**Kick-off: benchtop three-axis laser positioning robot**

Small workshops and teaching labs want to cut and mark parts with a CO2 laser they already own. They need a benchtop three-axis Cartesian gantry robot with a laser focusing head. We plan for 100 a year.

**Work**
- Field of at least 230 mm across by 250 mm front to back.
- Focus anywhere from the work's mounting face to 75 mm above it.
- 10 kg of work and fixture, plus 2 kg of extra tooling beside the focusing head on the vertical axis.
- 500 mm/s in the two level axes, 200 mm/s in the vertical one.
- Repeatability within 0.1 mm.

**Room and handling**
- The robot, with all its motion, stays inside 600 x 600 mm of bench and 650 mm of height. The work may overhang.
- At most 15 kg, carried by hand between benches that aren't flat.

**What it connects to**
- The customer's laser stands still beside the robot. Its 8 mm beam arrives level, from the left, parallel to the robot's width. The customer can set its height and depth.
- The customer's controller gives 24 V DC, 120 W in all, with 5 V step, direction and enable signals for each axis. It expects a home and a limit signal back.
- Assist air comes at 2 bar in a 6 mm tube.

**Surroundings and safety**
- Indoors, with smoke and fine dust, a full shift a day.
- Laser source, controller, enclosure and extraction are the customer's.
- Running any axis into its end at full speed must do no damage.
- When power is cut, the vertical axis must not fall freely, at any load up to the full 2 kg.

Choice of layout, drives, processes and suppliers is open.

The designer's answer:

**The beam decides what moves**

The laser stands still and its beam arrives level, along X. That settles more than the loads do. A mirror that travels along X stays on the beam wherever it is. A mirror that travels in Y or Z leaves it.

For Y I can move the bridge or the work. A moving bridge needs a second mirror riding on it, and it drags two axes along. So the bridge stands on two posts and the Y axis carries the work.

Z has the same trap. If the whole head rides up and down, an 8 mm beam in a 16 mm bore is clipped after 4 mm, and I need 75. So I turn the vertical axis round: its carriage, with the mirror, is fast to the X carriage, and its body travels through as a ram, taking lens and nozzle down. The light between them runs along the direction of travel, so the distance may change freely.

**One drive, three times**

At 500 mm/s a screw of 5 mm lead would turn at 6,000 rpm, far too fast for a stepper. A belt on a 25-tooth pulley of 3 mm pitch moves 75 mm a turn, which is 400 rpm. A sixteenth step is 75 / 3200 = 0.023 mm, fine enough for a 0.1 mm target.

The motor on X and Y is a NEMA 23 of 1.2 N m at 2 A, driven at 1.9 A. On a pitch radius of 11.94 mm it gives 1140 / 11.94 = 95 N at peak. I count on half, 47.5 N, when running.

- **Z:** the ram also carries a brake of half a kilo. With the motor of X and Y it would be about 2.6 kg, and with 2 kg of tooling weigh 45 N. That would leave under 3 N to accelerate and overcome friction. So Z has a longer motor, of 1.9 N m at 2.8 A, driven at 2.4 A. It gives 1629 / 11.94 = 136 N at peak, and I count on 68 N. The ram is then about 2.9 kg and weighs 48 N with its tooling, which leaves 20 N. A 40-tooth pulley would give only 43 N and could not lift it. At rest the current falls to 1.45 A, which still holds 82 N.
- **Y:** 10 kg and a 0.4 kg carriage get 47.5 / 10.4 = 4.6 m/s² before friction.
- **X:** it moves about 4.1 kg plus the tooling, and gets 7.8 m/s².

The jaw coupling is rated 5 N m. I set the belts to about 100 N. On Z the brake pulls harder than the motor, with up to 167 N as it stops the ram. A run then sees up to 100 + 167 = 267 N, and a pulley shaft up to 370 N across two 608 bearings, light work for them.

All three modules share one extruded section, 40 x 37 mm in 6063, with two hardened 6 mm rods rolled into its flanks. Four U-groove rollers run on the rods under each carriage, and two stand on eccentric bushes to take out play. The profiles are 384, 363 and 204 mm long. Take off the 84 mm carriage, two 3 mm end plates and two 7.5 mm buffers, and the travels are 279, 258 and 99 mm.

End blocks, motor brackets and carriages are milled from 6061. Their bearing bores and roller seats need machining anyway, and a few hundred a year don't call for casting dies. The ribbed block covers are moulded in ABS with 0.6 to 1 degree of draft. Driver covers and the connector box are printed in PA12. Plain flat pieces are laser-cut, round ones turned.

**Holding the ram**

A yoke on the X carriage reaches round the Z profile, 1.5 mm clear at each side and 1 mm behind. Two M5 screws through the Z carriage's wings hold that carriage between two lips. If the nozzle runs onto something, peak drive and weight add to 184 N, 56 mm in front of the joint: 10.3 N m. If only the 19 mm between the corner recesses bears, two screws at 4 kN still hold to 8000 x 0.019 / 6 = 25 N m. Motor and brake hang to the right of the ram and tip it with 2.1 N m. The rollers, 54 mm apart, take that with 38 N.

The nozzle hangs from an arm on the ram's lower end block. Where its 4 mm eye meets the deeper part, the same 184 N gives 184 x 18 / (26 x 4² / 6) = 48 MPa, low for 6061-T6.

**Mirror, lens and focus**

The mirror sits at 45 degrees on three fine brass adjusters, drawn down by two sprung screws. The lens has a focal length of 50.8 mm, so the focus lies 13 mm below the nozzle's tip. Over the ram's travel it goes from 88 mm above the Y carriage to 11 mm below its face. At the bottom, the buffers stop the ram with the nozzle 2 mm above the carriage.

A guard tube under the mirror housing keeps dust off the beam. The lens tube's shank runs inside it, 1 mm clear all round, and guides nothing.

**Frame**

Stock 40 x 40 slotted profile, sawn and joined with die-cast gussets, makes a 340 x 430 mm base and two posts. The X module is bolted through both posts and held by a gusset at each. Levelling feet deal with uneven benches, and two bow handles with carrying. The posts leave 260 mm clear between them, which limits the width of a work plate that passes through.

**Wires and stopping**

Each motor has its driver beside it, so the short motor leads never flex. The Z motor reaches past its driver, so its leads and the brake's turn back into the cover through a slot in the rear. The driver chip's heat goes through a gap pad into an aluminium base on the motor bracket. One cable for each axis runs from a socket box behind the rear rail. The Z cable makes a free loop behind the bridge, for the travel of both X and Z. Magnetic switches in the profiles' side slots trip 1 mm before the buffers. Z homes upward, away from the work.

When 24 V or the enable signal goes, a relay on each driver shorts the motor's windings. I estimate that this brakes the ram with at most 30 N, still to be tested, and at full load the ram weighs 48 N. So the Z motor has a brake on its back, which springs shut when its current goes. It holds 2 N m, which is 2000 / 11.94 = 167 N at the belt. After enabling Z, the controller has to wait 0.2 s before the first step, until the brake is open.

**Putting it together**

Rods go into each profile and are rolled tight, then the carriage runs on and its eccentrics are set. End blocks, pulleys, shafts and bearings follow. With the carriage pushed aside, the two belt holders lie in the open channel. The belt's ends go in over toothed plates and are clamped from above. Then the carriage runs over the holders, the end plates close it, and two long screws draw the belt tight. Those screws stay within reach for later tensioning, with the carriage clear of its end block.

The frame is joined on a flat table. Y, X, yoke and Z follow, then the head. The nozzle unscrews by hand to reach the lens.

**Against the brief**

- **Field 230 x 250 mm:** met, 258 x 279. Its middle lies 43.5 mm in front of the Y carriage's middle, so the work plate has to be mounted forward.
- **Focus 0 to 75 mm up:** met, -11 to +88.
- **10 kg and 2 kg:** the drives have the force by estimate, on Z with 20 N to spare; to be tested. With the 10 kg centred on the field, the most loaded rollers take about 64 N each at rest, and roughly 100 N when it speeds up. The ram has no mount of its own for the tooling, which can share the holes of the lower right bearing cap, with longer screws and a bracket still to be drawn.
- **Speeds:** 400 rpm and 160 rpm at the motor. Pull at full speed on 24 V is to be tested.
- **Repeatability 0.1 mm:** to be tested. The steppers run without encoders, so a lost step goes unnoticed until the next homing.
- **Space 600 x 600 x 650 mm:** met, about 558 x 516 x 577 with X and Z at their ends, cables aside. The Z motor and its brake, 116 mm long together, reach furthest to the right.
- **15 kg:** 14.5 kg by estimate, only half a kilo under the limit; to be weighed.
- **120 W:** running force at full speed on all axes is 47.5 x (0.5 + 0.5) + 68 x 0.2 = 61 W, which leaves 59 W for losses and for holding the Z brake open. To be measured.
- **Beam, signals and air:** met: a 16 mm bore for the 8 mm beam, a socket for each axis with the three 5 V inputs, home and limit, and a 6 mm air fitting rated 10 bar. The beam enters at one fixed line, 394 mm above the bench.
- **Smoke and dust, full shift:** sealed rollers and oiled felts, but no bellows over the rods. The slot in the Z driver's cover, 6.5 mm wide and 19 mm high, has to be stopped with silicone round its leads, and so do the 0.3 mm gap under all three covers, their notches for the base's screw heads, the keyholes below their grommets and the 14 mm lead hole in each base, or dust reaches the boards. Life is to be tested.
- **Running into the ends:** Y at full load brings 0.5 x 10.4 x 0.5² = 1.3 J, and a pair of buffers should take 2.7 J. To be tested, also for the rollers, which take the load's tipping. A pair takes its 2.7 J in 3.2 mm, so if its force grows evenly it stops 1.3 J in about 2.2 mm. The force then peaks at about 2 x 1300 / 2.2 = 1180 N, which puts roughly 900 N on the most loaded rollers. Before release that has to be checked against their rating, and the buffers made longer if it is too much. On Z, work over 2 mm thick meets the nozzle before the buffers act, so the ram needs an adjustable stop, which isn't in the model yet.
- **No free fall:** met by estimate. The shorted windings alone take 30 N at most, hardly more than the 28 N of the bare ram, and with 2 kg of tooling it would drop. The brake holds 167 N against the 48 N of full load. I allow it 0.05 s to close. Even without help from the windings, a standing ram sinks 0.5 x 9.8 x 0.05² = 12 mm in that time, and 5 mm more until it is held. From a run downward at full speed that grows to about 32 mm. The nozzle's tip is only 13 mm above the focus, so it may still touch the work, or near the bottom the bare carriage. The ram needs a brake that closes within 0.025 s, which cuts the 32 mm to about 12 mm, or a spring that carries its weight. To be tested at full load.

One more weak spot: over the lowest 27 mm of travel the shank leaves the guard tube and the beam is bare between them. With thin sheet lying on the carriage that gap is about 13 mm. The customer's enclosure has to cover it. Smoke can reach the lens there, so a bellows has to be added.

design.py (build123d, millimetres) builds the pieces and their assembly, and ends with product, the parts list, where each made piece names the folder of its shop programs. Its other words: bodies: what moves as one, the first standing still; joins: how the copies of a body hold; joints: a tree, each at 0 in the pose drawn; stops: copies that meet at the end of a range; couples: gears, screws, belts and cables; cables: drawn only; order: each copy with the way it comes from, and how far; show: about six seconds of the product at work; carries: the load of its use; yearly: how many are made in a year; spec: the ratings, loads, sizes and flows of such a product; drives: what moves each axis; tools: tool points with their payload. Part 1 of 3:

FILE: design.py
"""Benchtop three-axis Cartesian robot: three belt modules on a slotted frame, with a laser focusing head."""

import math
from functools import cache

from build123d import *


# ---------------------------------------------------------------- frame
BASE_W, BASE_D = 340, 430
BASE_Z = 52  # underside of the rails
RAIL = 40  # stock 40 x 40 profile, slot 8, sawn from the supplier's lengths
RAIL_R, RAIL_WALL, RAIL_CORE = 2.5, 2, 6.8
SLOT_W, SLOT_LIP, SLOT_DEEP, SLOT_ROOM = 8.2, 4.5, 12.2, 20
END_CAP_T = 2.5
SIDE_RAIL_L = BASE_D - 2 * END_CAP_T
CROSS_RAIL_L = BASE_W - 2 * RAIL
POST_L, POST_FRONT = 305, 125
BASE_TOP, RAIL_Z = BASE_Z + RAIL, BASE_Z + RAIL / 2
RAIL_X, RAIL_Y, POST_Y = (BASE_W - RAIL) / 2, (BASE_D - RAIL) / 2, POST_FRONT + RAIL / 2
BOLT_GRIP = RAIL - SLOT_DEEP  # of the bolt through the post into the beam's back
GUSSET, GUSSET_W, GUSSET_T, GUSSET_RIB, GUSSET_HOLE = 38, 35, 5, 3, 22
FOOT_Y, FOOT_D, FOOT_CONE, FOOT_H, FOOT_STUD = 190, 50, 19, 30, 40
FOOT_HOLE, FOOT_HOLE_DEEP = 9, 29  # room for the stud
FOOT_PAD_D, FOOT_PAD_T = 48, 2  # rubber sole
HANDLE_Y, HANDLE_PITCH, HANDLE_L, HANDLE_GRIP, HANDLE_H, HANDLE_W, HANDLE_BAR, HANDLE_SEAT = 27, 150, 172, 116, 41, 20, 10, 6

# ---------------------------------------------------------------- modules: x along the travel, y across, z up from the back
LENGTH = {"Y": 384, "X": 363, "Z": 204}  # profiles, a whole number of belt teeth
SHIFT = {"Y": -28.5, "X": -12, "Z": -40.5}  # carriage from mid-stroke
MOTOR_TURN = {"Y": 0, "X": 0, "Z": 180}  # bracket and driver about the motor's axis
Y_CENTRE, BEAM_Z, Z_CENTRE = 29.5, 379, 413  # on its buffers, the Z ram holds the nozzle 2 above the Y carriage
PROFILE_W, PROFILE_H = 40, 37
CHANNEL_W, CHANNEL_FLOOR, GUTTER_W, GUTTER_FLOOR = 23.8, 29.2, 7.8, 27.2
RETURN_W, RETURN_LOW, RETURN_HIGH = 23, 9.3, 13.7  # way of the belt's return run
BACK_SLOT_W, BACK_LIP, BACK_DEEP, BACK_ROOM = 6.2, 2.2, 7.8, 11.2  # slot 6
SIDE_SLOT_Z, SIDE_SLOT_W, SIDE_LIP, SIDE_DEEP, SIDE_ROOM = 13, 5.2, 1.8, 6, 9
ROD_D, ROD_Y, ROD_Z, ROD_OUT, ROD_SEAT = 6, 16.5, 29, 3, 6.2  # the rods' ends locate the end blocks
ROD_PLAY, ROD_GRIP = 0.15, 0.04  # a rod slides into its groove as extruded, whose lips are then rolled tight onto it
RECESS_Y, RECESS_H = 17.8, 9.4
PORTS = [(y, z) for y in (-7.5, 7.5) for z in (17.5, 25.5)]  # M4 screw ports
PORT_THREAD = 12

TEETH, PITCH = 25, 3  # HTD 3M, 75 mm a turn
PITCH_R = TEETH * PITCH / (2 * math.pi)
BELT_W, BELT_LAND, BELT_BACK, BELT_TOOTH = 20, 0.38, 0.88, 1.14
GROOVE_R, GROOVE_DEEP = 1, 1.25
PULLEY_FACE, PULLEY_FLANGE_D, PULLEY_FLANGE_T, PULLEY_BORE, SET_SCREW_L = 21, 27, 1.2, 10, 5

BLOCK_L, BLOCK_W, BLOCK_H, BLOCK_R = 51, 44, 46, 4
AXIS_X, AXIS_Z = 24, BLOCK_H / 2
BLOCK_WEB, BLOCK_FLOOR, POCKET_W, POCKET_R = 6, 3.5, 25, 8.5
WINDOW_H = 4.6
WINDOW_Z = (AXIS_Z - 11.5, AXIS_Z + 11.5)
BEARING_D, BEARING_W, SHAFT_D, BALL_D = 22, 7, 8, 4  # 608
JOURNAL_D = SHAFT_D + 0.009  # m5, under the bearings only
PULLEY_SEAT_D, HUB_SEAT_D = PULLEY_BORE - 0.02, SHAFT_D - 0.02  # f7: pulley and coupling, both bored H7, slide on
SHAFT_COLLAR_D, SHOULDER_D, SPIGOT_H, END_PLAY = 12, 19, 1, 0.2  # the bearings lie between the shaft's shoulders and two spigots
SIDE_PITCH, SIDE_THREAD, SIDE_DRILL = 35, 7, 8.2
BUFFER_Y, BUFFER_Z, BUFFER_D, BUFFER_H, BUFFER_STEM, BUFFER_SEAT = 18, 41.5, 8, 7.5, 4, 3.5  # a pair takes 2.7 J in 3.2 mm, of 4.5 to the screw heads
COVER_T, COVER_R, COVER_DRAFT, COVER_GROOVES, COVER_PITCH = 2.5, 4, 1, 6, 3.6
COVER_SCREWS = [(BLOCK_WEB / 2 + 0.3, y) for y in (-7, 7)]
CAP_SIDE, CAP_T, CAP_R, CAP_EYE = 44, 2.5, 4, 13
BEARING_IN = (BLOCK_W - END_PLAY) / 2 - SPIGOT_H - BEARING_W
PULLEY_END = PULLEY_FACE / 2 + PULLEY_FLANGE_T
SHAFT_END = BEARING_IN + BEARING_W + 0.5
IDLER_SHAFT_END, DRIVE_SHAFT_END = SHAFT_END, 46.5
FLAT_L, FLAT_DEEP = 12, 0.5  # for the pulley's set screw
LEAD_IN = 0.5

MOTOR_S, MOTOR_L, MOTOR_PITCH, MOTOR_PILOT, MOTOR_SHAFT_L = 56.4, 56, 47.14, 38.1, 21  # NEMA 23 face
MOTOR_FRONT, MOTOR_CAP, MOTOR_REAR, MOTOR_LEADS = 5, 10, 13, 47.6  # flange, front and rear end caps
MOTOR_RIB_W, MOTOR_RIB_H, MOTOR_BOSS_D, MOTOR_BOSS_H = 33, 1.2, 50, 1.5
Z_MOTOR_L, BRAKE_D, BRAKE_L = 76, 54, 40  # Z has a longer motor, with a brake behind it; the motor's screws pass beside the brake
BRACKET_L, BRACKET_FLANGE, BRACKET_PLATE, BRACKET_SIDE = 58, 6.5, 7, 57
BRACKET_BORE, BAR_W, BAR_R, ACCESS_D = 32, 10, 4.5, 7.5
EDGE_HOLES = (-7, 7)  # spare M3 holes in the motor plate's edge
MOTOR_FACE = BLOCK_W / 2 + BRACKET_L
COUPLING_D, COUPLING_L, COUPLING_HUB, COUPLING_AT = 25, 30, 10, 52

DRIVER_L, DRIVER_W, DRIVER_H, DRIVER_R, DRIVER_WALL = 66, 56, 27, 6, 2
DRIVER_BASE_T, BOARD_Z, BOARD_T = 3, 6, 1.6
BOARD_X, BOARD_S, BOARD_R = 4.5, 50, 3
BOARD_HOLES = [(x, y) for x in (-6, 21) for y in (-21, 21)]
BOARD_NOTCH_W, BOARD_NOTCH_X = 9, 13.5
CHIP_AT, PAD_S, PAD_T = (4, 9), 18, BOARD_Z - DRIVER_BASE_T  # the thermal pad as squeezed, from 3.5
MOTOR_PLUG_AT = (4, -14.3)  # on the board
STANDOFF_HOLE = 4.2
BOSS_D, DRIVER_SCREW_Y, RIM_GAP = 7, 10, 0.3  # the cover stands on its bosses, not on its rim
DRIVER_SCREW_X = BRACKET_PLATE / 2 - DRIVER_L / 2
LEADS_X, LEADS_D = BRACKET_PLATE + MOTOR_LEADS - DRIVER_L / 2, 14  # passes the motor's plug
ENTRY_Z, TRUNK_Y, SWITCH_LEAD_Y, GROMMET_HOLE, GROMMET_PANEL = 12.5, 11, -12, 8, 1.5  # cable entries
REAR_ENTRY_Z, REAR_ENTRY_W = 20, 6.5  # for the leads of the Z motor and its brake

CARRIAGE_L, CARRIAGE_W, CARRIAGE_TOP, WING_TOP, SKIRT_Z = 84, 76, 54, 45, 23.5
SADDLE_W, SADDLE_Z, CARRIAGE_EDGE = 41, 38, 2
TUNNEL_W, TUNNEL_Z, NECK_W, LEDGE_Z = 21.5, 50.2, 16, 43.5  # T-slot that guides the belt's two holders
MOUTH_W, MOUTH_Z = 22.5, 40  # room under the T-slot for their sleeves
TOP_GROOVE_Y, TOP_GROOVE_W, TOP_GROOVE_DEEP = 8.5, 3, 1
MOUNT_HOLES = [(x, y) for x in (-27, 27) for y in (-15, 15)]  # M5
WING_HOLES = [(BEAM_Z - Z_CENTRE - SHIFT["Z"], y) for y in (-31, 31)]  # for M5 screws, where the carriage is the part that stands
DOWEL_HOLES, DOWEL_D, DOWEL_L, DOWEL_OUT, DOWEL_SEAT, DOWEL_VENT = [(-12, 15), (12, -15)], 4, 12, 5, 3.98, 2
ROLLER_D, ROLLER_W, ROLLER_HUB_W, ROLLER_REACH = 17, 8, 9.75, 10.5  # U-groove roller for a 6 mm rod
ROLLER_X, ROLLER_Y, ROLLER_POCKET = 27, ROD_Y + ROLLER_REACH, 18.5
ROLLER_SEAT = ROD_Z + ROLLER_HUB_W / 2 + 1
BUSH_D, BUSH_L, BUSH_THROW, BUSH_SEAT, STUD_HOLE = 8.5, 7.5, 0.4, 8, 6.5
BUSH_AF, BUSH_HEAD, BUSH_FLANGE_D, BUSH_FLANGE_T = 8, 5, 11, 1  # an 8 mm socket, 12 across, passes beside the saddle
END_PLATE_T, ROW_Z, ROW_OUTER, ROW_INNER, ROW_THREAD = 3, 47, 14, 4.7, 8
FELT_T, FELT_H, FELT_Y, FELT_R, FELT_EYE = 3, 8, 28, 2.5, 5.4
MAGNET_Y, MAGNET_D, MAGNET_T = 26, 8, 5
ANCHOR_L, ANCHOR_PLAY, ANCHOR_R = 18, 0.15, 2
ANCHOR_X, TENSIONER_X = (ANCHOR_L - CARRIAGE_L) / 2, 3
TENSIONER_NOSE = 9  # its T head runs on toward the motor, so that tension and lock screws each have a thread of their own
TENSION_SCREW_L, LOCK_SCREW_L, CLAMP_SCREW_L = 45, 35, 10
SLEEVE_WALL, SLEEVE_FLOOR, SLEEVE_ROOM = 1.3, 1.5, 3.6  # the holders' loop; over the plate's teeth there is room to push the belt in
CLAMP_T, CLAMP_LIP, CLAMP_EDGE = 3.2, 1.5, 1.3  # toothed plate
PRESSER_S, PRESSER_T, PRESSER_R, BELT_NIP = 17, 2, 1.5, 0.1  # the pressure plate squeezes the belt into the teeth
CLAMP_TOP, BELT_TOP = AXIS_Z + PITCH_R - BELT_LAND, AXIS_Z + PITCH_R + BELT_BACK
SWITCH_L, SWITCH_REACH, SWITCH_EARLY = 24, 20, 1  # a switch feels the magnet from 20 away, and is set to trip 1 before the buffers
HALF_STROKE = {a: (l - CARRIAGE_L) / 2 - END_PLATE_T - BUFFER_H for a, l in LENGTH.items()}
SWITCH_X = {a: half - SWITCH_EARLY + SWITCH_REACH for a, half in HALF_STROKE.items()}

# The adapter is a yoke: its cheeks reach round the Z profile and hold the Z carriage, so that the profile travels as a ram
ADAPTER_T, ADAPTER_L, ADAPTER_W, ADAPTER_R = 5, 82, 41, 2
RAM_GAP, RAM_WAY = 1, 43  # behind the profile, and between the cheeks
ADAPTER_SEAT = ADAPTER_T + RAM_GAP + SKIRT_Z
ADAPTER_LIP, REGISTER_W = 3, CARRIAGE_W + 0.1  # two lips locate the Z carriage by its flanks
CORNER_DEEP, CORNER_R = 8, 5.5  # room for the heads of its own screws and the rollers'
ADAPTER_HOLES, ADAPTER_THREAD, ADAPTER_DRILL = [(y, 0) for _, y in WING_HOLES], 11, 13.5  # M5

# ---------------------------------------------------------------- head: origin where the beam meets the mirror, z up, the beam comes from -x
MIRROR_ABOVE = 21.5  # over the middle of the Z carriage
HEAD_PLATE_T, HEAD_PLATE_L, HEAD_PLATE_W = 7, 70, 44
HEAD_RELIEF = 2  # above the cheek the plate stands back, so that the mirror holder can tilt
CHEEK_H, CHEEK_LOW, CHEEK_HIGH = 10, -42, -21
HOUSING_LEFT, HOUSING_RIGHT, HOUSING_W, HOUSING_LOW, HOUSING_TOP = -20, 16, 36, -63, 13.5
HOUSING_SCREWS = [(13, z) for z in (-37, -26)]
BEAM_D, TUBE_D, TUBE_BORE, TUBE_SEAT = 16, 24, 16, 45
GUARD_L, GUARD_BORE, SHANK_D = 73, 21, 19  # the guard tube stands in the housing; the lens tube's shank runs clear inside it
THUMB_Z, THUMB_L, THUMB_D, THUMB_H = (-55, -41), 9, 11, 5
MIRROR_D, MIRROR_T, MIRROR_LIP, MIRROR_EYE, MIRROR_GAP = 25, 3, 1, 22, 3
HOLDER_L, HOLDER_T, HOLDER_R = 48, 9, 3
PLUG_D, PLUG_THREAD, PLUG_NOSE, PLUG_H = 27, 3.5, 1.5, 5  # M27 x 1
PLUG_PINS = (-8, 8)  # holes for a pin spanner
ADJUSTERS, SPRING_SCREWS = [(-19.5, 0), (17, -12.5), (17, 12.5)], [(-10, -14), (-10, 14)]
ADJUSTER_L, KNOB_D, KNOB_H, LOCK_NUT_H, DIMPLE, POINT_SEAT = 21, 9, 5, 3, 1, 3
SPRING_D, SPRING_WIRE, SPRING_FITTED, SPRING_FREE, SPRING_COILS = 5.2, 0.7, 7, 9.5, 4
SPRING_HOLE, SPRING_WASHER_T = 4.4, 0.5  # room round the spring screws for 3 degrees each way
NOZZLE_TOP, NOZZLE_L, NOZZLE_D, COLLAR_L, NOZZLE_WAIST, CONE_L, CONE_D, TIP_D = -107, 49, 28, 15, 25, 15, 19, 5
TUBE_L, TUBE_THREAD_D, TUBE_THREAD_L = 79, 22, 9  # M22 x 1
TUBE_FLANGE_T, TUBE_NECK_L = 1.5, 3
LENS_D, LENS_T, LENS_SEAT = 20, 2, 12.2
NOZZLE_BORES = [(14, 31), (8, 40), (5, 46), (3, NOZZLE_L)]  # clear of an 8 mm beam on its way to the focus
AIR_Z, AIR_FLAT, AIR_SEAT = 24, 11, 15

# ---------------------------------------------------------------- nozzle arm, behind the nozzle: origin on the beam, at the nozzle's top
ARM_EYE_D, ARM_EYE_T, ARM_SWING, ARM_STEP, ARM_REACH = 26, 4, 29, 18, 26
ARM_T, ARM_EDGE, ARM_RELIEF_R = 8, 6, 4.1
ARM_BELLY = 16  # the air fitting passes under it as the nozzle is screwed on
ARM_SEAT_X, ARM_STOP_Y = -BLOCK_W / 2 - CAP_T, CARRIAGE_TOP + HEAD_PLATE_T + HOUSING_W / 2 - BLOCK_H  # left cap and front of the ram's lower end block
ARM_SCREW_Z = -(LENGTH["Z"] + SIDE_PITCH) / 2 - AXIS_X - SHIFT["Z"] - MIRROR_ABOVE - NOZZLE_TOP
ARM_SCREWS = [(ARM_SEAT_X - ARM_T, ARM_STOP_Y + AXIS_Z + y, ARM_SCREW_Z) for y in (-SIDE_PITCH / 2, SIDE_PITCH / 2)]  # in place of the cap's lower two

# ---------------------------------------------------------------- connector box behind the rear rail
BOX_X, BOX_L, BOX_W, BOX_H, BOX_WALL, BOX_DROP, BOX_EAR, BOX_EAR_T = -54, 100, 26, 58, 2, -9, 63, 6
SOCKET_X, SOCKET_D = (-18, 8, 34), 16  # GX16
BOX_EXIT_Z, RELIEF_HOLE, RELIEF_FLATS = (38, 25, 12), 10, 9  # strain relief bushings for a 5 mm cord
TRUNK_D, LEAD_D = 5, 2.4

PITCH_OF = {3: 0.5, 4: 0.7, 5: 0.8, 6: 1, 8: 1.25}
CLEARANCE = {3: 3.4, 4: 4.5, 5: 5.5, 6: 6.6}
SUNK_HEAD = {3: 6.72, 5: 11.2}
UP, DOWN = (Align.CENTER, Align.CENTER, Align.MIN), (Align.CENTER, Align.CENTER, Align.MAX)


def facing(origin, normal, x_dir=None):
    return Location(Plane(origin=origin, x_dir=x_dir, z_dir=normal))


def square(pitch):
    return [(x, y) for x in (-pitch / 2, pitch / 2) for y in (-pitch / 2, pitch / 2)]


def both_sides(half):
    return half + [(-x, *rest) for x, *rest in reversed(half)]


def outline(corners):
    """A face through corners (x, y) or (x, y, radius)."""
    with BuildSketch() as face:
        with BuildLine():
            Polyline(*[c[:2] for c in corners], close=True)
        make_face()
        for x, y, radius in (c for c in corners if len(c) > 2):
            fillet(face.vertices().sort_by_distance((x, y, 0))[0], radius)
    return face.sketch


def turned(profile):
    """The half section (radius, z) of a round piece."""
    return Plane.XZ * outline(profile)


def bore(d, depth, lead_in=0):
    Cylinder(d / 2, depth, align=DOWN, mode=Mode.SUBTRACT)
    if lead_in:
        Cone(d / 2, d / 2 + lead_in, lead_in, align=DOWN, mode=Mode.SUBTRACT)


def tapped(d, thread, drilled=0, pitch=None):
    bore(d, thread)
    if drilled:
        bore(d - (pitch or PITCH_OF[d]), drilled)


def countersunk(d, depth):
    bore(CLEARANCE[d], depth, (SUNK_HEAD[d] - CLEARANCE[d]) / 2)


def hex_socket(af, top, depth):
    with BuildSketch(Plane.XY.offset(top)) as key:
        RegularPolygon(af / 2, 6, major_radius=False)
    extrude(key.sketch, amount=-depth, mode=Mode.SUBTRACT)


# ================================================================ frame
@cache
def rail_section():
    face, under = RAIL / 2, RAIL / 2 - SLOT_LIP
    floor, corner = face - SLOT_DEEP, SLOT_ROOM / 2 + RAIL_WALL
    slot = outline(both_sides([(SLOT_W / 2, face + 1), (SLOT_W / 2, under), (7, under), (7, face - RAIL_WALL), (SLOT_ROOM / 2, face - RAIL_WALL),
                               (SLOT_ROOM / 2, corner), (floor - RAIL_WALL, floor)]))
    with BuildSketch() as section:
        RectangleRounded(RAIL, RAIL, RAIL_R)
        with PolarLocations(0, 4):
            add(slot, mode=Mode.SUBTRACT)
        with Locations(*square(face - RAIL_WALL + corner)):
            RectangleRounded(face - RAIL_WALL - corner, face - RAIL_WALL - corner, 1, mode=Mode.SUBTRACT)
        Circle(RAIL_CORE / 2, mode=Mode.SUBTRACT)
    return section.sketch


@cache
def make_side_rail():
    with BuildPart() as rail:
        extrude(Plane.YZ * rail_section(), amount=SIDE_RAIL_L / 2, both=True)
        with Locations(*[facing((x, 0, -RAIL / 2), (0, 0, -1)) for x in (-FOOT_Y, FOOT_Y)]):
            bore(FOOT_HOLE, FOOT_HOLE_DEEP)
    return rail.part


@cache
def make_cross_rail():
    with BuildPart() as rail:
        extrude(Plane.YZ * rail_section(), amount=CROSS_RAIL_L / 2, both=True)
    return rail.part


@cache
def make_post():
    with BuildPart() as post:
        extrude(rail_section(), amount=POST_L)
        with Locations(facing((0, RAIL / 2, BEAM_Z - BASE_TOP), (0, 1, 0))):
            bore(CLEARANCE[6], RAIL)
            bore(11, RAIL - BOLT_GRIP)
    return post.part


@cache
def make_end_cap():
    with BuildPart() as cap:
        with BuildSketch():
            RectangleRounded(RAIL, RAIL, RAIL_R)
        extrude(amount=END_CAP_T)
        chamfer(cap.edges().group_by(Axis.Z)[-1], 0.6)
        Cylinder(RAIL_CORE / 2 + 0.1, 10, align=DOWN)  # over its crush ribs
        chamfer(cap.edges().group_by(Axis.Z)[0], LEAD_IN)
    return cap.part


@cache
def make_gusset():
    """The legs lie on z = 0 and x = 0."""
    with BuildPart() as gusset:
        extrude(Plane.XZ * outline([(0, 0), (GUSSET, 0), (GUSSET, GUSSET_T), (GUSSET_T, GUSSET), (0, GUSSET)]), amount=GUSSET_W / 2, both=True)
        extrude(Plane.XZ * outline([(GUSSET_T, GUSSET_T, 2), (GUSSET + 2, GUSSET_T), (GUSSET_T, GUSSET + 2)]), amount=GUSSET_W / 2 - GUSSET_RIB, both=True, mode=Mode.SUBTRACT)
        with BuildSketch(Plane((GUSSET_HOLE, 0, 0)), Plane((0, 0, GUSSET_HOLE), (0, 0, 1), (1, 0, 0))):
            SlotOverall(12, CLEARANCE[6])
        extrude(amount=GUSSET_T, mode=Mode.SUBTRACT)
    return gusset.part


@cache
def make_handle():
    inner = HANDLE_H - HANDLE_BAR
    with BuildPart() as handle:
        extrude(Plane.XZ * outline(both_sides([(HANDLE_PITCH / 2 - 11, 0), (HANDLE_L / 2, 0), (HANDLE_L / 2, HANDLE_SEAT), (HANDLE_GRIP / 2, HANDLE_H, 6)])), amount=HANDLE_W / 2, both=True)
        chamfer([e for e in handle.edges().filter_by(Axis.Y, reverse=True) if e.center().Z > 0.1], 1.5)
        extrude(Plane.XZ * outline(both_sides([(HANDLE_PITCH / 2 - 11, -1), (HANDLE_GRIP / 2 - 8, inner, 6)])), amount=HANDLE_W, both=True, mode=Mode.SUBTRACT)
        with Locations((-HANDLE_PITCH / 2, 0, HANDLE_H), (HANDLE_PITCH / 2, 0, HANDLE_H)):
            bore(11, HANDLE_H - HANDLE_SEAT)
            bore(CLEARANCE[6], HANDLE_H)
    return handle.part


@cache
def make_foot_base():
    with BuildPart() as base:
        revolve(turned([(0, FOOT_PAD_T), (FOOT_D / 2, FOOT_PAD_T), (FOOT_D / 2, 6, 2), (11, FOOT_CONE, 2), (0, FOOT_CONE)]), Axis.Z)
        with Locations((0, 0, FOOT_CONE - 3)):
            Sphere(6.1, mode=Mode.SUBTRACT)
    return base.part


@cache
def make_foot_stud():
    with BuildPart() as stud:
        with Locations((0, 0, FOOT_CONE - 3)):
            Sphere(6)
            Cylinder(4, FOOT_H + FOOT_STUD - FOOT_CONE + 3, align=UP)
        chamfer(stud.edges().sort_by(Axis.Z)[-1], 0.75)
        with BuildSketch(Plane.XY.offset(FOOT_H)):
            RegularPolygon(7, 6, major_radius=False)
        extrude(amount=-8)
    return stud.part


# ================================================================ module body
@cache
def profile_section(groove):
    side = PROFILE_W / 2
    lip, slot, room = side - SIDE_LIP, SIDE_SLOT_W / 2, SIDE_ROOM / 2
    rim = outline(both_sides([
        (BACK_ROOM / 2, BACK_DEEP, 1), (BACK_ROOM / 2, BACK_LIP), (BACK_SLOT_W / 2, BACK_LIP), (BACK_SLOT_W / 2, 0), (side, 0, 1),
        (side, SIDE_SLOT_Z - slot), (lip, SIDE_SLOT_Z - slot), (lip, SIDE_SLOT_Z - room), (side - SIDE_DEEP, SIDE_SLOT_Z - room, 1),
        (side - SIDE_DEEP, SIDE_SLOT_Z + room, 1), (lip, SIDE_SLOT_Z + room), (lip, SIDE_SLOT_Z + slot), (side, SIDE_SLOT_Z + slot),
        (side, ROD_Z - RECESS_H / 2, 0.5), (RECESS_Y, ROD_Z - RECESS_H / 2), (RECESS_Y, ROD_Z + RECESS_H / 2), (side, ROD_Z + RECESS_H / 2, 0.5),
        (side, PROFILE_H, 1), (CHANNEL_W / 2, PROFILE_H, 0.5), (CHANNEL_W / 2, CHANNEL_FLOOR, 0.5), (GUTTER_W / 2, CHANNEL_FLOOR, 0.5), (GUTTER_W / 2, GUTTER_FLOOR, 0.5)]))
    with BuildSketch() as section:
        add(rim)
        with Locations((-ROD_Y, ROD_Z), (ROD_Y, ROD_Z)):
            Circle(groove / 2, mode=Mode.SUBTRACT)
        with Locations((0, (RETURN_LOW + RETURN_HIGH) / 2)):
            RectangleRounded(RETURN_W, RETURN_HIGH - RETURN_LOW, 1, mode=Mode.SUBTRACT)
        with Locations((0, 20.4)):  # voids
            RectangleRounded(7, 9.6, 1.5, mode=Mode.SUBTRACT)
        with Locations((-12.8, 4.3), (12.8, 4.3)):
            RectangleRounded(10.4, 4.6, 1, mode=Mode.SUBTRACT)
        with Locations(*PORTS):
            Circle((4 - PITCH_OF[4]) / 2, mode=Mode.SUBTRACT)
    return section.sketch


@cache
def module_profile(length, groove=ROD_D - ROD_GRIP):
    with BuildPart() as profile:
        extrude(Plane.YZ * profile_section(groove), amount=length / 2, both=True)
        with Locations(*[facing((end * length / 2, y, z), (end, 0, 0)) for end in (-1, 1) for y, z in PORTS]):
            tapped(4, PORT_THREAD)
    return profile.part


@cache
def guide_rod(length):
    with BuildPart() as rod:
        Cylinder(ROD_D / 2, length + 2 * ROD_OUT)
        chamfer(rod.edges().filter_by(GeomType.CIRCLE), LEAD_IN)
    return rod.part


def make_y_profile():
    return module_profile(LENGTH["Y"])


def make_x_profile():
    return module_profile(LENGTH["X"])


def make_z_profile():
    return module_profile(LENGTH["Z"])


def make_y_rod():
    return guide_rod(LENGTH["Y"])


def make_x_rod():
    return guide_rod(LENGTH["X"])


def make_z_rod():
    return guide_rod(LENGTH["Z"])


BLOCK_SIDE = [(0, 0), (BLOCK_L, 0), (BLOCK_L, BLOCK_H, BLOCK_R), (0, BLOCK_H)]
COVER_FOOT = BLOCK_L - COVER_T - 0.3  # where the floor ends


@cache
def make_end_block():
    """The same at the drive and the idler end; x = 0 lies on the profile."""
    with BuildPart() as block:
        extrude(Plane.XZ * outline(BLOCK_SIDE), amount=BLOCK_W / 2, both=True)
        pocket = outline(both_sides([(POCKET_W / 2, BLOCK_FLOOR, POCKET_R), (POCKET_W / 2, BLOCK_H + 1)]))
        extrude(Plane.YZ.offset(BLOCK_WEB) * pocket, amount=BLOCK_L, dir=(1, 0, 0), mode=Mode.SUBTRACT)
        with Locations((0, 0, BLOCK_H + BLOCK_H / 2 - COVER_T), (COVER_FOOT + BLOCK_WEB, 0, 0)):  # seats of the cover
            Box(2 * BLOCK_WEB, POCKET_W, BLOCK_H, mode=Mode.SUBTRACT)
        with BuildSketch(Plane.YZ):
            with Locations(*[(0, z) for z in WINDOW_Z]):
                SlotOverall(POCKET_W - 1, WINDOW_H)
        extrude(amount=BLOCK_WEB, mode=Mode.SUBTRACT)
        for side in (-1, 1):
            with Locations(facing((AXIS_X, side * BLOCK_W / 2, AXIS_Z), (0, side, 0), (1, 0, 0))):
                bore(BEARING_D, BLOCK_W / 2, 0.3)
                with Locations(*square(SIDE_PITCH)):
                    tapped(4, SIDE_THREAD, SIDE_DRILL)
            with Locations(facing((0, side * ROD_Y, ROD_Z), (-1, 0, 0))):
                bore(ROD_SEAT, ROD_OUT + 0.5, 0.3)
            with Locations(facing((0, side * BUFFER_Y, BUFFER_Z), (-1, 0, 0))):
                bore(BUFFER_STEM, BUFFER_SEAT)
        with Locations(*[facing((0, y, z), (-1, 0, 0)) for y, z in PORTS]):
            bore(CLEARANCE[4], BLOCK_WEB)
        with Locations(*[(x, y, BLOCK_H - COVER_T) for x, y in COVER_SCREWS]):
            tapped(3, BLOCK_H - COVER_T - WINDOW_Z[1])
    return block.part


def cover_side(inset):
    """The cover's outside, or its inside, as seen from the side; the end leans by the draft."""
    lean = math.tan(math.radians(COVER_DRAFT)) * BLOCK_H
    return [(0, 0), (BLOCK_L - inset, 0), (BLOCK_L - inset - lean, BLOCK_H - inset, COVER_R - inset), (0, BLOCK_H - inset)]


@cache
def cover_envelope():
    with BuildPart() as envelope:
        extrude(Plane.XZ * outline(cover_side(0)), amount=POCKET_W, both=True)
        with BuildSketch():
            with Locations((BLOCK_L, 0)):
                Rectangle(2 * BLOCK_L, POCKET_W - 0.2)
        extrude(amount=BLOCK_H + 1, taper=COVER_DRAFT * 0.6, mode=Mode.INTERSECT)
    return envelope.part


def cover_hollow():
    with BuildPart() as hollow:
        extrude(Plane.XZ * outline(cover_side(COVER_T)), amount=POCKET_W, both=True)
    return hollow.part


@cache
def make_block_cover():
    with BuildPart() as cover:
        add(cover_envelope())
        add(cover_hollow(), mode=Mode.SUBTRACT)
        with BuildLine(Plane.XZ) as ribs:
            FilletPolyline((BLOCK_WEB, BLOCK_H + 0.8), (BLOCK_WEB + 1, BLOCK_H + 0.8), (BLOCK_WEB + 5, BLOCK_H), cover_side(0)[2][:2], (BLOCK_L + 0.02, -1), radius=COVER_R)
        for k in range(COVER_GROOVES):
            y = (k - (COVER_GROOVES - 1) / 2) * COVER_PITCH
            groove = Plane((BLOCK_WEB, y, BLOCK_H + 0.8), (0, 1, 0), (1, 0, 0)) * outline([(-1.6, 0.4), (0, -0.7, 1.2), (1.6, 0.4)])
            sweep(groove, path=ribs.wire().moved(Pos(0, y, 0)), mode=Mode.SUBTRACT)
        with Locations(*[(x, y, BLOCK_H) for x, y in COVER_SCREWS]):
            bore(CLEARANCE[3], COVER_T)
    return cover.part


def spigot():
    """Centres a cap or bracket in the bearing seat, and bears on the outer ring only."""
    revolve(turned([(SHOULDER_D / 2, 0), (SHOULDER_D / 2, -SPIGOT_H), (BEARING_D / 2 - 0.32, -SPIGOT_H), (BEARING_D / 2 - 0.02, 0.3 - SPIGOT_H), (BEARING_D / 2 - 0.02, 0)]), Axis.Z)


@cache
def make_bearing_cap():
    with BuildPart() as cap:
        with BuildSketch():
            RectangleRounded(CAP_SIDE, CAP_SIDE, CAP_R)
            Circle(CAP_EYE / 2, mode=Mode.SUBTRACT)
            with Locations(*square(SIDE_PITCH)):
                Circle(CLEARANCE[4] / 2, mode=Mode.SUBTRACT)
        extrude(amount=CAP_T)
        spigot()
    return cap.part


def shaft_steps(end):
    """Diameter, start and end of the far journal, the pulley's seat, its collar, the near journal and the coupling's seat."""
    steps = [(JOURNAL_D, -SHAFT_END, -BEARING_IN), (PULLEY_SEAT_D, -BEARING_IN, PULLEY_END), (SHAFT_COLLAR_D, PULLEY_END, BEARING_IN), (JOURNAL_D, BEARING_IN, SHAFT_END)]
    return steps + [(HUB_SEAT_D, SHAFT_END, end)] * (end > SHAFT_END)


@cache
def pulley_shaft(end):
    with BuildPart() as shaft:
        revolve(turned([(0, -SHAFT_END), *[(d / 2, z) for d, *span in shaft_steps(end) for z in span], (0, end)]), Axis.Z)
        rims = shaft.edges().filter_by(GeomType.CIRCLE).group_by(Axis.Z)
        chamfer(rims[0] + rims[-1], LEAD_IN)
        chamfer(shaft.edges().filter_by(GeomType.CIRCLE).sort_by_distance((0, PULLEY_SEAT_D / 2, -BEARING_IN))[0], 0.3)
        with Locations((0, PULLEY_BORE / 2, 0)):
            Box(PULLEY_BORE, 2 * FLAT_DEEP, FLAT_L, mode=Mode.SUBTRACT)
    return shaft.part


def make_drive_shaft():
    return pulley_shaft(DRIVE_SHAFT_END)


def make_idler_shaft():
    return pulley_shaft(IDLER_SHAFT_END)


@cache
def make_motor_bracket():
    """Flange, three bars and motor plate in one; the side toward +y is open for the coupling's screws."""
    plate = BRACKET_L - BRACKET_PLATE
    with BuildPart() as bracket:
        with BuildSketch():
            RectangleRounded(CAP_SIDE, CAP_SIDE, CAP_R)
        extrude(amount=plate)
        with Locations((0, BAR_W / 2, BRACKET_FLANGE)):
            Box(BRACKET_SIDE, BRACKET_SIDE, plate - BRACKET_FLANGE, align=(Align.CENTER, Align.MIN, Align.MIN), mode=Mode.SUBTRACT)
        for side in (-1, 1):
            window = outline([(side * BAR_W / 2, BRACKET_FLANGE, BAR_R), (side * BRACKET_SIDE, BRACKET_FLANGE), (side * BRACKET_SIDE, plate), (side * BAR_W / 2, plate, BAR_R)])
            extrude(Plane.XZ.offset(BAR_W / 2) * window, amount=BRACKET_SIDE, dir=(0, -1, 0), mode=Mode.SUBTRACT)
        with BuildSketch(Plane.XY.offset(plate)):
            RectangleRounded(BRACKET_SIDE, BRACKET_SIDE, CAP_R)
        extrude(amount=BRACKET_PLATE)
        spigot()
        with Locations((0, 0, BRACKET_L)):
            bore(MOTOR_PILOT + 0.1, 3, LEAD_IN)
            bore(BRACKET_BORE, BRACKET_L - BRACKET_FLANGE)
            bore(SHOULDER_D, BRACKET_L)
            with Locations(*square(MOTOR_PITCH)):
                tapped(4, BRACKET_PLATE)
            with Locations(*square(SIDE_PITCH)):
                bore(ACCESS_D, BRACKET_PLATE)
                bore(CLEARANCE[4], BRACKET_L)
        with Locations(*[facing((BRACKET_SIDE / 2, y, plate + BRACKET_PLATE / 2), (1, 0, 0)) for y in (-DRIVER_SCREW_Y, DRIVER_SCREW_Y)]):
            tapped(3, 6.5, 8)
        with Locations(*[facing((x, -BRACKET_SIDE / 2, plate + BRACKET_PLATE / 2), (0, -1, 0)) for x in EDGE_HOLES]):
            tapped(3, 6.5, 8)
    return bracket.part


# ================================================================ carriage
CARRIAGE_SECTION = both_sides([
    (TUNNEL_W / 2, TUNNEL_Z), (TUNNEL_W / 2, LEDGE_Z), (NECK_W / 2, LEDGE_Z), (NECK_W / 2, MOUTH_Z), (MOUTH_W / 2, MOUTH_Z), (MOUTH_W / 2, SADDLE_Z),
    (SADDLE_W / 2, SADDLE_Z), (SADDLE_W / 2, SKIRT_Z), (CARRIAGE_W / 2, SKIRT_Z), (CARRIAGE_W / 2, WING_TOP - CARRIAGE_EDGE), (CARRIAGE_W / 2 - CARRIAGE_EDGE, WING_TOP), (SADDLE_W / 2, WING_TOP),
    (SADDLE_W / 2, CARRIAGE_TOP - CARRIAGE_EDGE), (SADDLE_W / 2 - CARRIAGE_EDGE, CARRIAGE_TOP)])
PLAIN_ROLLERS = [(x, -ROLLER_Y) for x in (-ROLLER_X, ROLLER_X)]
SET_ROLLERS = [(x, ROLLER_Y) for x in (-ROLLER_X, ROLLER_X)]
BUSH_SEATS = PLAIN_ROLLERS + [(x - BUSH_THROW, y) for x, y in SET_ROLLERS]  # the eccentrics stand at mid-throw


def felt_seat(side, inner):
    low, high = ROD_Z - FELT_H / 2, ROD_Z + FELT_H / 2
    return [(side * inner, low), (side * FELT_Y, low, FELT_R), (side * FELT_Y, high, FELT_R), (side * inner, high)]


@cache
def make_carriage():
    with BuildPart() as carriage:
        extrude(Plane.YZ * outline(CARRIAGE_SECTION), amount=CARRIAGE_L / 2, both=True)
        with Locations((0, -TOP_GROOVE_Y, CARRIAGE_TOP), (0, TOP_GROOVE_Y, CARRIAGE_TOP)):
            Box(CARRIAGE_L, TOP_GROOVE_W, TOP_GROOVE_DEEP, align=DOWN, mode=Mode.SUBTRACT)
        with Locations(*[(x, y, ROLLER_SEAT) for x, y in PLAIN_ROLLERS + SET_ROLLERS]):
            bore(ROLLER_POCKET, ROLLER_SEAT)
        with Locations(*[(x, y, WING_TOP) for x, y in BUSH_SEATS]):
            bore(BUSH_D, BUSH_SEAT, 0.3)
            bore(STUD_HOLE, WING_TOP)
        with Locations(*[(x, y, CARRIAGE_TOP) for x, y in MOUNT_HOLES]):
            tapped(5, CARRIAGE_TOP - SADDLE_Z)
        with Locations(*[(x, y, WING_TOP) for x, y in WING_HOLES]):
            bore(CLEARANCE[5], WING_TOP - SKIRT_Z)
        with Locations(*[(x, y, CARRIAGE_TOP) for x, y in DOWEL_HOLES]):
            bore(DOWEL_SEAT, DOWEL_L - DOWEL_OUT, 0.3)
            bore(DOWEL_VENT, CARRIAGE_TOP - SADDLE_Z)
        with Locations(*[facing((0, y, SKIRT_Z), (0, 0, -1)) for y in (-MAGNET_Y, MAGNET_Y)]):
            bore(MAGNET_D + 0.1, MAGNET_T)
        for end in (-1, 1):
            with Locations(*[facing((end * CARRIAGE_L / 2, y, ROW_Z), (end, 0, 0)) for y in (-ROW_OUTER, ROW_OUTER)]):
                tapped(3, ROW_THREAD, ROW_THREAD + 1.5)
            for side in (-1, 1):
                extrude(Plane.YZ.offset(end * CARRIAGE_L / 2) * outline(felt_seat(side, ROD_Y)), amount=FELT_T, dir=(-end, 0, 0), mode=Mode.SUBTRACT)
    return carriage.part


END_PLATE = both_sides([(SADDLE_W / 2, SADDLE_Z), (SADDLE_W / 2, SKIRT_Z), (CARRIAGE_W / 2, SKIRT_Z, 1.5),
                        (CARRIAGE_W / 2, WING_TOP - 1, 3), (SADDLE_W / 2, CARRIAGE_TOP, 3)])
END_PLATE_HOLES = [(y, ROW_Z) for y in (-ROW_OUTER, -ROW_INNER, ROW_INNER, ROW_OUTER)]


@cache
def make_end_plate():
    with BuildPart() as plate:
        extrude(outline(END_PLATE), amount=END_PLATE_T, dir=(0, 0, 1))
        with Locations(*[(x, y, END_PLATE_T) for x, y in END_PLATE_HOLES]):
            bore(CLEARANCE[3], END_PLATE_T)
    return plate.part


FELT_NOSE = RECESS_Y + 0.4


@cache
def make_felt():
    with BuildPart() as felt:
        extrude(outline(felt_seat(1, FELT_NOSE)), amount=FELT_T, dir=(0, 0, 1))
        with Locations((ROD_Y, ROD_Z, FELT_T)):
            bore(FELT_EYE, FELT_T)
    return felt.part


@cache
def bush(throw):
    with BuildPart() as part:
        Cylinder(BUSH_D / 2 - 0.015, BUSH_L, align=DOWN)
        chamfer(part.edges().sort_by(Axis.Z)[0], 0.3)
        Cylinder(BUSH_FLANGE_D / 2, BUSH_FLANGE_T, align=UP)
        with BuildSketch():
            RegularPolygon(BUSH_AF / 2, 6, major_radius=False)
        extrude(amount=BUSH_HEAD)
        with Locations((throw, 0, BUSH_HEAD)):
            tapped(5, BUSH_HEAD + BUSH_L)
    return part.part


def make_roller_bush():
    return bush(0)


def make_eccentric_bush():
    return bush(BUSH_THROW)


SLEEVE_IN, SLEEVE_LOW, SLEEVE_TOP = BELT_W / 2 + 0.2, CLAMP_TOP - CLAMP_T, CLAMP_TOP + SLEEVE_ROOM
SLEEVE_OUT, SLEEVE_BOTTOM, SHOULDER_Z = SLEEVE_IN + SLEEVE_WALL, SLEEVE_LOW - SLEEVE_FLOOR, SLEEVE_TOP + SLEEVE_WALL
ANCHOR_NECK, ANCHOR_HEAD, ANCHOR_UNDER, ANCHOR_TOP = NECK_W / 2 - ANCHOR_R - 0.25, TUNNEL_W / 2 - 0.25, LEDGE_Z + ANCHOR_PLAY, TUNNEL_Z - ANCHOR_PLAY
T_HEAD = [(ANCHOR_HEAD, ANCHOR_UNDER, 0.3), (ANCHOR_HEAD, ANCHOR_TOP, 0.5)]
ANCHOR_SECTION = both_sides([(SLEEVE_OUT, SLEEVE_BOTTOM, 0.5), (SLEEVE_OUT, SHOULDER_Z, ANCHOR_R + SLEEVE_WALL), (ANCHOR_NECK, SHOULDER_Z, ANCHOR_R + 0.05),
                             (ANCHOR_NECK, ANCHOR_UNDER, ANCHOR_R + 0.05), *T_HEAD])
SLEEVE = both_sides([(SLEEVE_IN, SLEEVE_LOW, ANCHOR_R + 0.05), (SLEEVE_IN, SLEEVE_TOP, ANCHOR_R + 0.05)])
ANCHOR_SCREWS = [(y, ROW_Z) for y in (-ROW_INNER, ROW_INNER)]
CLAMP_L, PRESSER_Z = ANCHOR_L + 2 * CLAMP_LIP, BELT_TOP - BELT_NIP
CLAMP_GROOVES = [k * PITCH - CLAMP_L / 2 for k in range(round(CLAMP_L / PITCH) + 1)]


@cache
def belt_holder():
    """A T head for the carriage's slot, over a sleeve for toothed plate, belt and pressure plate. The belt comes from +x; the clamp screw is driven from above."""
    with BuildPart() as holder:
        extrude(Plane.YZ * outline(ANCHOR_SECTION), amount=ANCHOR_L / 2, both=True)
        extrude(Plane.YZ * outline(SLEEVE), amount=ANCHOR_L / 2, both=True, mode=Mode.SUBTRACT)
        with Locations((0, 0, ANCHOR_TOP)):
            tapped(3, ANCHOR_TOP - SLEEVE_TOP)
    return holder.part


@cache
def make_belt_anchor():
    """Holds the idler's end of the belt, which pulls it against the end plate; the tension screws pass through it."""
    with BuildPart() as anchor:
        add(belt_holder())
        with Locations(*[facing((ANCHOR_L / 2, y, z), (1, 0, 0)) for y, z in ANCHOR_SCREWS]):
            bore(CLEARANCE[3], ANCHOR_L)
    return anchor.part


@cache
def make_belt_tensioner():
    """Holds the motor's end of the belt. The tension screws draw it toward the anchor, over 6 mm; the lock screws, in its nose, hold against them."""
    with BuildPart() as tensioner:
        add(belt_holder())
        extrude(Plane.YZ.offset(ANCHOR_L / 2) * outline(both_sides(T_HEAD)), amount=TENSIONER_NOSE, dir=(1, 0, 0))
        with Locations(*[facing((ANCHOR_L / 2 + TENSIONER_NOSE, y, z), (1, 0, 0)) for y, z in ANCHOR_SCREWS]):
            tapped(3, ANCHOR_L + TENSIONER_NOSE)
    return tensioner.part


@cache
def make_belt_clamp():
    """The toothed plate. Its lips drop over the ends of the sleeve's floor, and take the belt's pull; z = 0 is the top of its teeth."""
    side, low = BELT_W / 2, -CLAMP_T - CLAMP_LIP
    with BuildPart() as clamp:
        section = both_sides([(side - CLAMP_EDGE - CLAMP_LIP, low), (side, CLAMP_EDGE - CLAMP_T), (side, 0)])
        extrude(Plane.YZ * outline(section), amount=CLAMP_L / 2, both=True)
        with Locations((0, 0, -CLAMP_T)):
            Box(ANCHOR_L + 0.1, BELT_W, CLAMP_LIP, align=DOWN, mode=Mode.SUBTRACT)
        with BuildSketch(Plane.XZ):
            with Locations(*[(x, 0) for x in CLAMP_GROOVES]):
                SlotOverall(2 * GROOVE_DEEP, 2 * GROOVE_R, rotation=90)
        extrude(amount=BELT_W, both=True, mode=Mode.SUBTRACT)
    return clamp.part


@cache
def make_pressure_plate():
    with BuildPart() as plate:
        with BuildSketch():
            RectangleRounded(PRESSER_S, PRESSER_S, PRESSER_R)
        extrude(amount=PRESSER_T)
    return plate.part


ADAPTER_SECTION = both_sides([
    (ADAPTER_L / 2, 0), (ADAPTER_L / 2, ADAPTER_SEAT + ADAPTER_LIP), (REGISTER_W / 2 + LEAD_IN, ADAPTER_SEAT + ADAPTER_LIP), (REGISTER_W / 2, ADAPTER_SEAT + ADAPTER_LIP - LEAD_IN),
    (REGISTER_W / 2, ADAPTER_SEAT), (RAM_WAY / 2, ADAPTER_SEAT), (RAM_WAY / 2, ADAPTER_T)])


def adapter_corner(x, y):
    """The recess round the mounting hole at x, y; it is open toward the ram and the edge."""
    inner, outer = math.copysign(RAM_WAY / 2 - 1, x), x + math.copysign(CORNER_R, x)
    near, far = y - math.copysign(CORNER_R, y), math.copysign(ADAPTER_W / 2 + 1, y)
    return [(inner, near), (outer, near, CORNER_R), (outer, far), (inner, far)]


@cache
def make_adapter():
    with BuildPart() as adapter:
        extrude(Plane.XZ * outline(ADAPTER_SECTION), amount=ADAPTER_W / 2, both=True)
        uprights = adapter.edges().filter_by(Axis.Z).group_by(Axis.X)
        fillet(uprights[0] + uprights[-1], ADAPTER_R)
        for x, y in MOUNT_HOLES:
            extrude(Plane.XY.offset(ADAPTER_SEAT) * outline(adapter_corner(x, y)), amount=CORNER_DEEP, dir=(0, 0, -1), mode=Mode.SUBTRACT)
        with Locations(*[(x, y, ADAPTER_SEAT) for x, y in MOUNT_HOLES]):
            bore(CLEARANCE[5], ADAPTER_SEAT)
        with Locations(*[(x, y, ADAPTER_SEAT) for x, y in ADAPTER_HOLES]):
            tapped(5, ADAPTER_THREAD, ADAPTER_DRILL)
        with Locations(*[facing((x, y, 0), (0, 0, -1)) for x, y in DOWEL_HOLES]):
            bore(DOWEL_D + 0.03, ADAPTER_T, 0.3)
    return adapter.part


# ================================================================ driver
DRIVER_POSTS = [(x + BOARD_X, y) for x, y in BOARD_HOLES]
PAD_AT = (CHIP_AT[0] + BOARD_X, CHIP_AT[1])

DRIVER_BASE_HOLES = [((LEADS_X, 0), LEADS_D), *[((DRIVER_SCREW_X, y), CLEARANCE[3]) for y in (-DRIVER_SCREW_Y, DRIVER_SCREW_Y)], *[(at, STANDOFF_HOLE) for at in DRIVER_POSTS]]
BOARD = [(-BOARD_S / 2, -BOARD_S / 2, BOARD_R), (BOARD_S / 2, -BOARD_S / 2, BOARD_R), (BOARD_S / 2, -BOARD_NOTCH_W / 2, 1), (BOARD_NOTCH_X, -BOARD_NOTCH_W / 2, 2),
         (BOARD_NOTCH_X, BOARD_NOTCH_W / 2, 2), (BOARD_S / 2, BOARD_NOTCH_W / 2, 1), (BOARD_S / 2, BOARD_S / 2, BOARD_R), (-BOARD_S / 2, BOARD_S / 2, BOARD_R)]


@cache
def make_driver_base():
    """Carries the board and takes the chip's heat to the motor bracket."""
    with BuildPart() as base:
        with BuildSketch():
            RectangleRounded(DRIVER_L, DRIVER_W, DRIVER_R)
        extrude(amount=DRIVER_BASE_T)
        for at, d in DRIVER_BASE_HOLES:
            with Locations((*at, DRIVER_BASE_T)):
                bore(d, DRIVER_BASE_T)
    return base.part


@cache
def make_driver_board():
    with BuildPart() as board:
        extrude(outline(BOARD), amount=BOARD_T, dir=(0, 0, 1))
        with Locations(*[(x, y, BOARD_T) for x, y in BOARD_HOLES]):
            bore(3.2, BOARD_T)
    return board.part


@cache
def make_driver_cover():
    with BuildPart() as cover:
        with BuildSketch(Plane.XY.offset(DRIVER_BASE_T + RIM_GAP)):
            RectangleRounded(DRIVER_L, DRIVER_W, DRIVER_R)
        extrude(amount=DRIVER_H - DRIVER_BASE_T - RIM_GAP)
        fillet(cover.edges().group_by(Axis.Z)[-1], 3)
        offset(amount=-DRIVER_WALL, openings=cover.faces().sort_by(Axis.Z)[0])
        with Locations(*[(x, y, BOARD_Z + BOARD_T) for x, y in DRIVER_POSTS]):
            Cylinder(BOSS_D / 2, DRIVER_H - BOARD_Z - BOARD_T - 1, align=UP)
        with Locations(*[(x, y, DRIVER_H) for x, y in DRIVER_POSTS]):
            countersunk(3, DRIVER_H)
        with Locations(*[facing((-DRIVER_L / 2, y, ENTRY_Z), (-1, 0, 0), (0, 0, -1)) for y in (TRUNK_Y, SWITCH_LEAD_Y)]):  # keyholes, so that the plugs stay on
            bore(GROMMET_HOLE + 5, DRIVER_WALL - GROMMET_PANEL)
            bore(GROMMET_HOLE, DRIVER_WALL)
            Box(ENTRY_Z, TRUNK_D + 0.3, DRIVER_WALL, align=(Align.MIN, Align.CENTER, Align.MAX), mode=Mode.SUBTRACT)
        with Locations(*[(-DRIVER_L / 2, y, DRIVER_BASE_T) for y in (-DRIVER_SCREW_Y, DRIVER_SCREW_Y)]):  # room for the base's screw heads
            Box(2 * DRIVER_WALL + 1, 6.5, 2, align=UP, mode=Mode.SUBTRACT)
    return cover.part


@cache
def make_z_driver_cover():
    """A slot in its rear, open at the rim, lets in the leads of the longer Z motor and its brake."""
    with BuildPart() as cover:
        add(make_driver_cover())
        with Locations((DRIVER_L / 2, 0, DRIVER_BASE_T)):
            Box(2 * DRIVER_WALL + 1, REAR_ENTRY_W, REAR_ENTRY_Z + LEAD_D - DRIVER_BASE_T, align=UP, mode=Mode.SUBTRACT)
    return cover.part


BOX_EXITS = [facing((-BOX_L / 2, BOX_DROP, z), (-1, 0, 0), (0, 1, 0)) for z in BOX_EXIT_Z]


@cache
def make_connector_box():
    """Open toward the rail, which closes it."""
    with BuildPart() as box:
        with BuildSketch(Plane((0, BOX_DROP, 0))):
            RectangleRounded(BOX_L, BOX_W, 4)
        extrude(amount=BOX_H)
        with BuildSketch():
            SlotCenterToCenter(2 * BOX_EAR, 12)
        extrude(amount=BOX_EAR_T)
        with BuildSketch(Plane((0, BOX_DROP, 0))):
            RectangleRounded(BOX_L - 2 * BOX_WALL, BOX_W - 2 * BOX_WALL, 2)
        extrude(amount=BOX_H - BOX_WALL, mode=Mode.SUBTRACT)
        with Locations((-BOX_EAR, 0, BOX_EAR_T), (BOX_EAR, 0, BOX_EAR_T)):
            bore(CLEARANCE[6], BOX_EAR_T)
        with Locations(*[(x, BOX_DROP, BOX_H) for x in SOCKET_X]):
            bore(SOCKET_D + 0.3, BOX_WALL)
        with BuildSketch(*[Plane(at) for at in BOX_EXITS]):
            Circle(RELIEF_HOLE / 2)
            Rectangle(RELIEF_HOLE, RELIEF_FLATS, mode=Mode.INTERSECT)
        extrude(amount=-BOX_WALL, mode=Mode.SUBTRACT)
    return box.part


# ================================================================ head
HEAD_OUT = HEAD_PLATE_T + HOUSING_W / 2  # beam axis over the carriage
CHEEK_X = HOUSING_RIGHT
HEAD_SCREWS = [(x, y, HEAD_PLATE_T - HEAD_RELIEF * (x > 0)) for x, y in MOUNT_HOLES]
SLOPE = Rot(0, 45, 0)  # z is the mirror's normal, x runs down the slope
SLOPE_DROP = MIRROR_LIP + MIRROR_GAP  # the housing's slope under the mirror's face
SLOPE_SUM = -SLOPE_DROP * math.sqrt(2)  # x + z on that slope
HOUSING_SIDE = [(HOUSING_LEFT, HOUSING_LOW), (HOUSING_RIGHT, HOUSING_LOW), (HOUSING_RIGHT, SLOPE_SUM - HOUSING_RIGHT), (SLOPE_SUM - HOUSING_TOP, HOUSING_TOP), (HOUSING_LEFT, HOUSING_TOP)]


@cache
def make_head_bracket():
    """In the carriage's directions: x up, y to the left."""
    with BuildPart() as bracket:
        with BuildSketch():
            RectangleRounded(HEAD_PLATE_L, HEAD_PLATE_W, 3)
        extrude(amount=HEAD_PLATE_T)
        with Locations((MIRROR_ABOVE + CHEEK_LOW, -HEAD_PLATE_W / 2, HEAD_PLATE_T)):
            Box(CHEEK_HIGH - CHEEK_LOW, HEAD_PLATE_W / 2 - CHEEK_X, CHEEK_H, align=Align.MIN)
        with Locations((MIRROR_ABOVE + CHEEK_HIGH, 0, HEAD_PLATE_T)):
            Box(HEAD_PLATE_L, HEAD_PLATE_W, HEAD_RELIEF, align=(Align.MIN, Align.CENTER, Align.MAX), mode=Mode.SUBTRACT)
        with Locations(*HEAD_SCREWS):
            countersunk(5, HEAD_PLATE_T)
        with Locations(*[facing((x, y, 0), (0, 0, -1)) for x, y in DOWEL_HOLES]):
            bore(DOWEL_D + 0.03, HEAD_PLATE_T, 0.3)
        with Locations(*[facing((MIRROR_ABOVE + z, -HEAD_PLATE_W / 2, HEAD_OUT - y), (0, -1, 0)) for y, z in HOUSING_SCREWS]):
            bore(CLEARANCE[4], HEAD_PLATE_W / 2 - CHEEK_X)
    return bracket.part


@cache
def make_mirror_housing():
    with BuildPart() as housing:
        extrude(Plane.XZ * outline(HOUSING_SIDE), amount=HOUSING_W / 2, both=True)
        with Locations(facing((0, 0, HOUSING_LOW), (0, 0, -1))):
            bore(TUBE_D, TUBE_SEAT, LEAD_IN)
            bore(BEAM_D, HOUSING_TOP - HOUSING_LOW)
        with Locations(facing((HOUSING_LEFT, 0, 0), (-1, 0, 0))):
            bore(BEAM_D, HOUSING_RIGHT - HOUSING_LEFT)
        with Locations(*[facing((0, -HOUSING_W / 2, z), (0, -1, 0)) for z in THUMB_Z]):
            tapped(4, HOUSING_W / 2)
        with Locations(*[facing((HOUSING_RIGHT, y, z), (1, 0, 0)) for y, z in HOUSING_SCREWS]):
            tapped(4, 7.2, 8.4)
        with Locations(SLOPE * Pos(0, 0, -SLOPE_DROP)):
            with Locations(*SPRING_SCREWS):
                tapped(3, 7.5, 9)
            with Locations(*ADJUSTERS):  # seats of the adjusters' points
                bore(POINT_SEAT, DIMPLE + 0.3)
    return housing.part


@cache
def make_mirror_holder():
    """z = 0 is the mirror's face."""
    with BuildPart() as holder:
        with BuildSketch(Plane.XY.offset(-MIRROR_LIP)):
            RectangleRounded(HOLDER_L, HOUSING_W, HOLDER_R)
        extrude(amount=HOLDER_T)
        with Locations((0, 0, HOLDER_T - MIRROR_LIP)):
            bore(MIRROR_EYE, HOLDER_T)
            bore(MIRROR_D + 0.2, HOLDER_T - MIRROR_LIP)
            tapped(PLUG_D, PLUG_THREAD + 1, PLUG_THREAD + 2.7, pitch=1)
            with Locations(*ADJUSTERS):
                tapped(4, HOLDER_T)
            with Locations(*SPRING_SCREWS):
                bore(SPRING_HOLE, HOLDER_T)
    return holder.part


@cache
def make_mirror_plug():
    nose = MIRROR_D / 2 - 0.5
    with BuildPart() as plug:
        revolve(turned([(0, 0), (nose, 0), (nose, PLUG_NOSE), (PLUG_D / 2 - 0.6, PLUG_NOSE), (PLUG_D / 2, PLUG_NOSE + 0.6), (PLUG_D / 2, PLUG_H), (0, PLUG_H)]), Axis.Z)
        with Locations(*[(x, 0, PLUG_H) for x in PLUG_PINS]):
            bore(2.5, 2.5)
    return plug.part


def knob(d, low, high):
    return [(d / 2, low), (d / 2, high - 0.5), (d / 2 - 0.5, high), (0, high)]


@cache
def make_adjuster():
    """M4 x 0.5; z = 0 is the slope that its point sits in."""
    with BuildPart() as screw:
        revolve(turned([(0, -DIMPLE), (0.5, -DIMPLE), (2, 1.5 - DIMPLE), (2, ADJUSTER_L - 2), (1.6, ADJUSTER_L - 2), (1.6, ADJUSTER_L), *knob(KNOB_D, ADJUSTER_L, ADJUSTER_L + KNOB_H)]), Axis.Z)
    return screw.part


@cache
def make_lock_nut():
    with BuildPart() as nut:
        revolve(turned([(0, 0), *knob(KNOB_D, 0, LOCK_NUT_H)]), Axis.Z)
        with Locations((0, 0, LOCK_NUT_H)):
            tapped(4, LOCK_NUT_H)
    return nut.part


@cache
def make_thumb_screw():
    """z = 0 is the tip."""
    with BuildPart() as screw:
        revolve(turned([(0, 0), (1.5, 0), (2, 0.5), (2, THUMB_L - 2), (1.5, THUMB_L - 2), (1.5, THUMB_L), *knob(THUMB_D, THUMB_L, THUMB_L + THUMB_H)]), Axis.Z)
    return screw.part


@cache
def make_mirror_spring():
    with BuildPart() as spring:
        Cylinder(SPRING_D / 2, SPRING_FITTED, align=UP)
        Cylinder(SPRING_D / 2 - SPRING_WIRE, SPRING_FITTED, align=UP, mode=Mode.SUBTRACT)
    return spring.part


@cache
def make_guard_tube():
    """z = 0 lies on the floor of its seat."""
    with BuildPart() as guard:
        Cylinder(TUBE_D / 2 - 0.02, GUARD_L, align=DOWN)
        chamfer(guard.edges().sort_by(Axis.Z)[-1], LEAD_IN)
        with Locations(facing((0, 0, -GUARD_L), (0, 0, -1))):
            bore(GUARD_BORE, GUARD_L, LEAD_IN)
    return guard.part
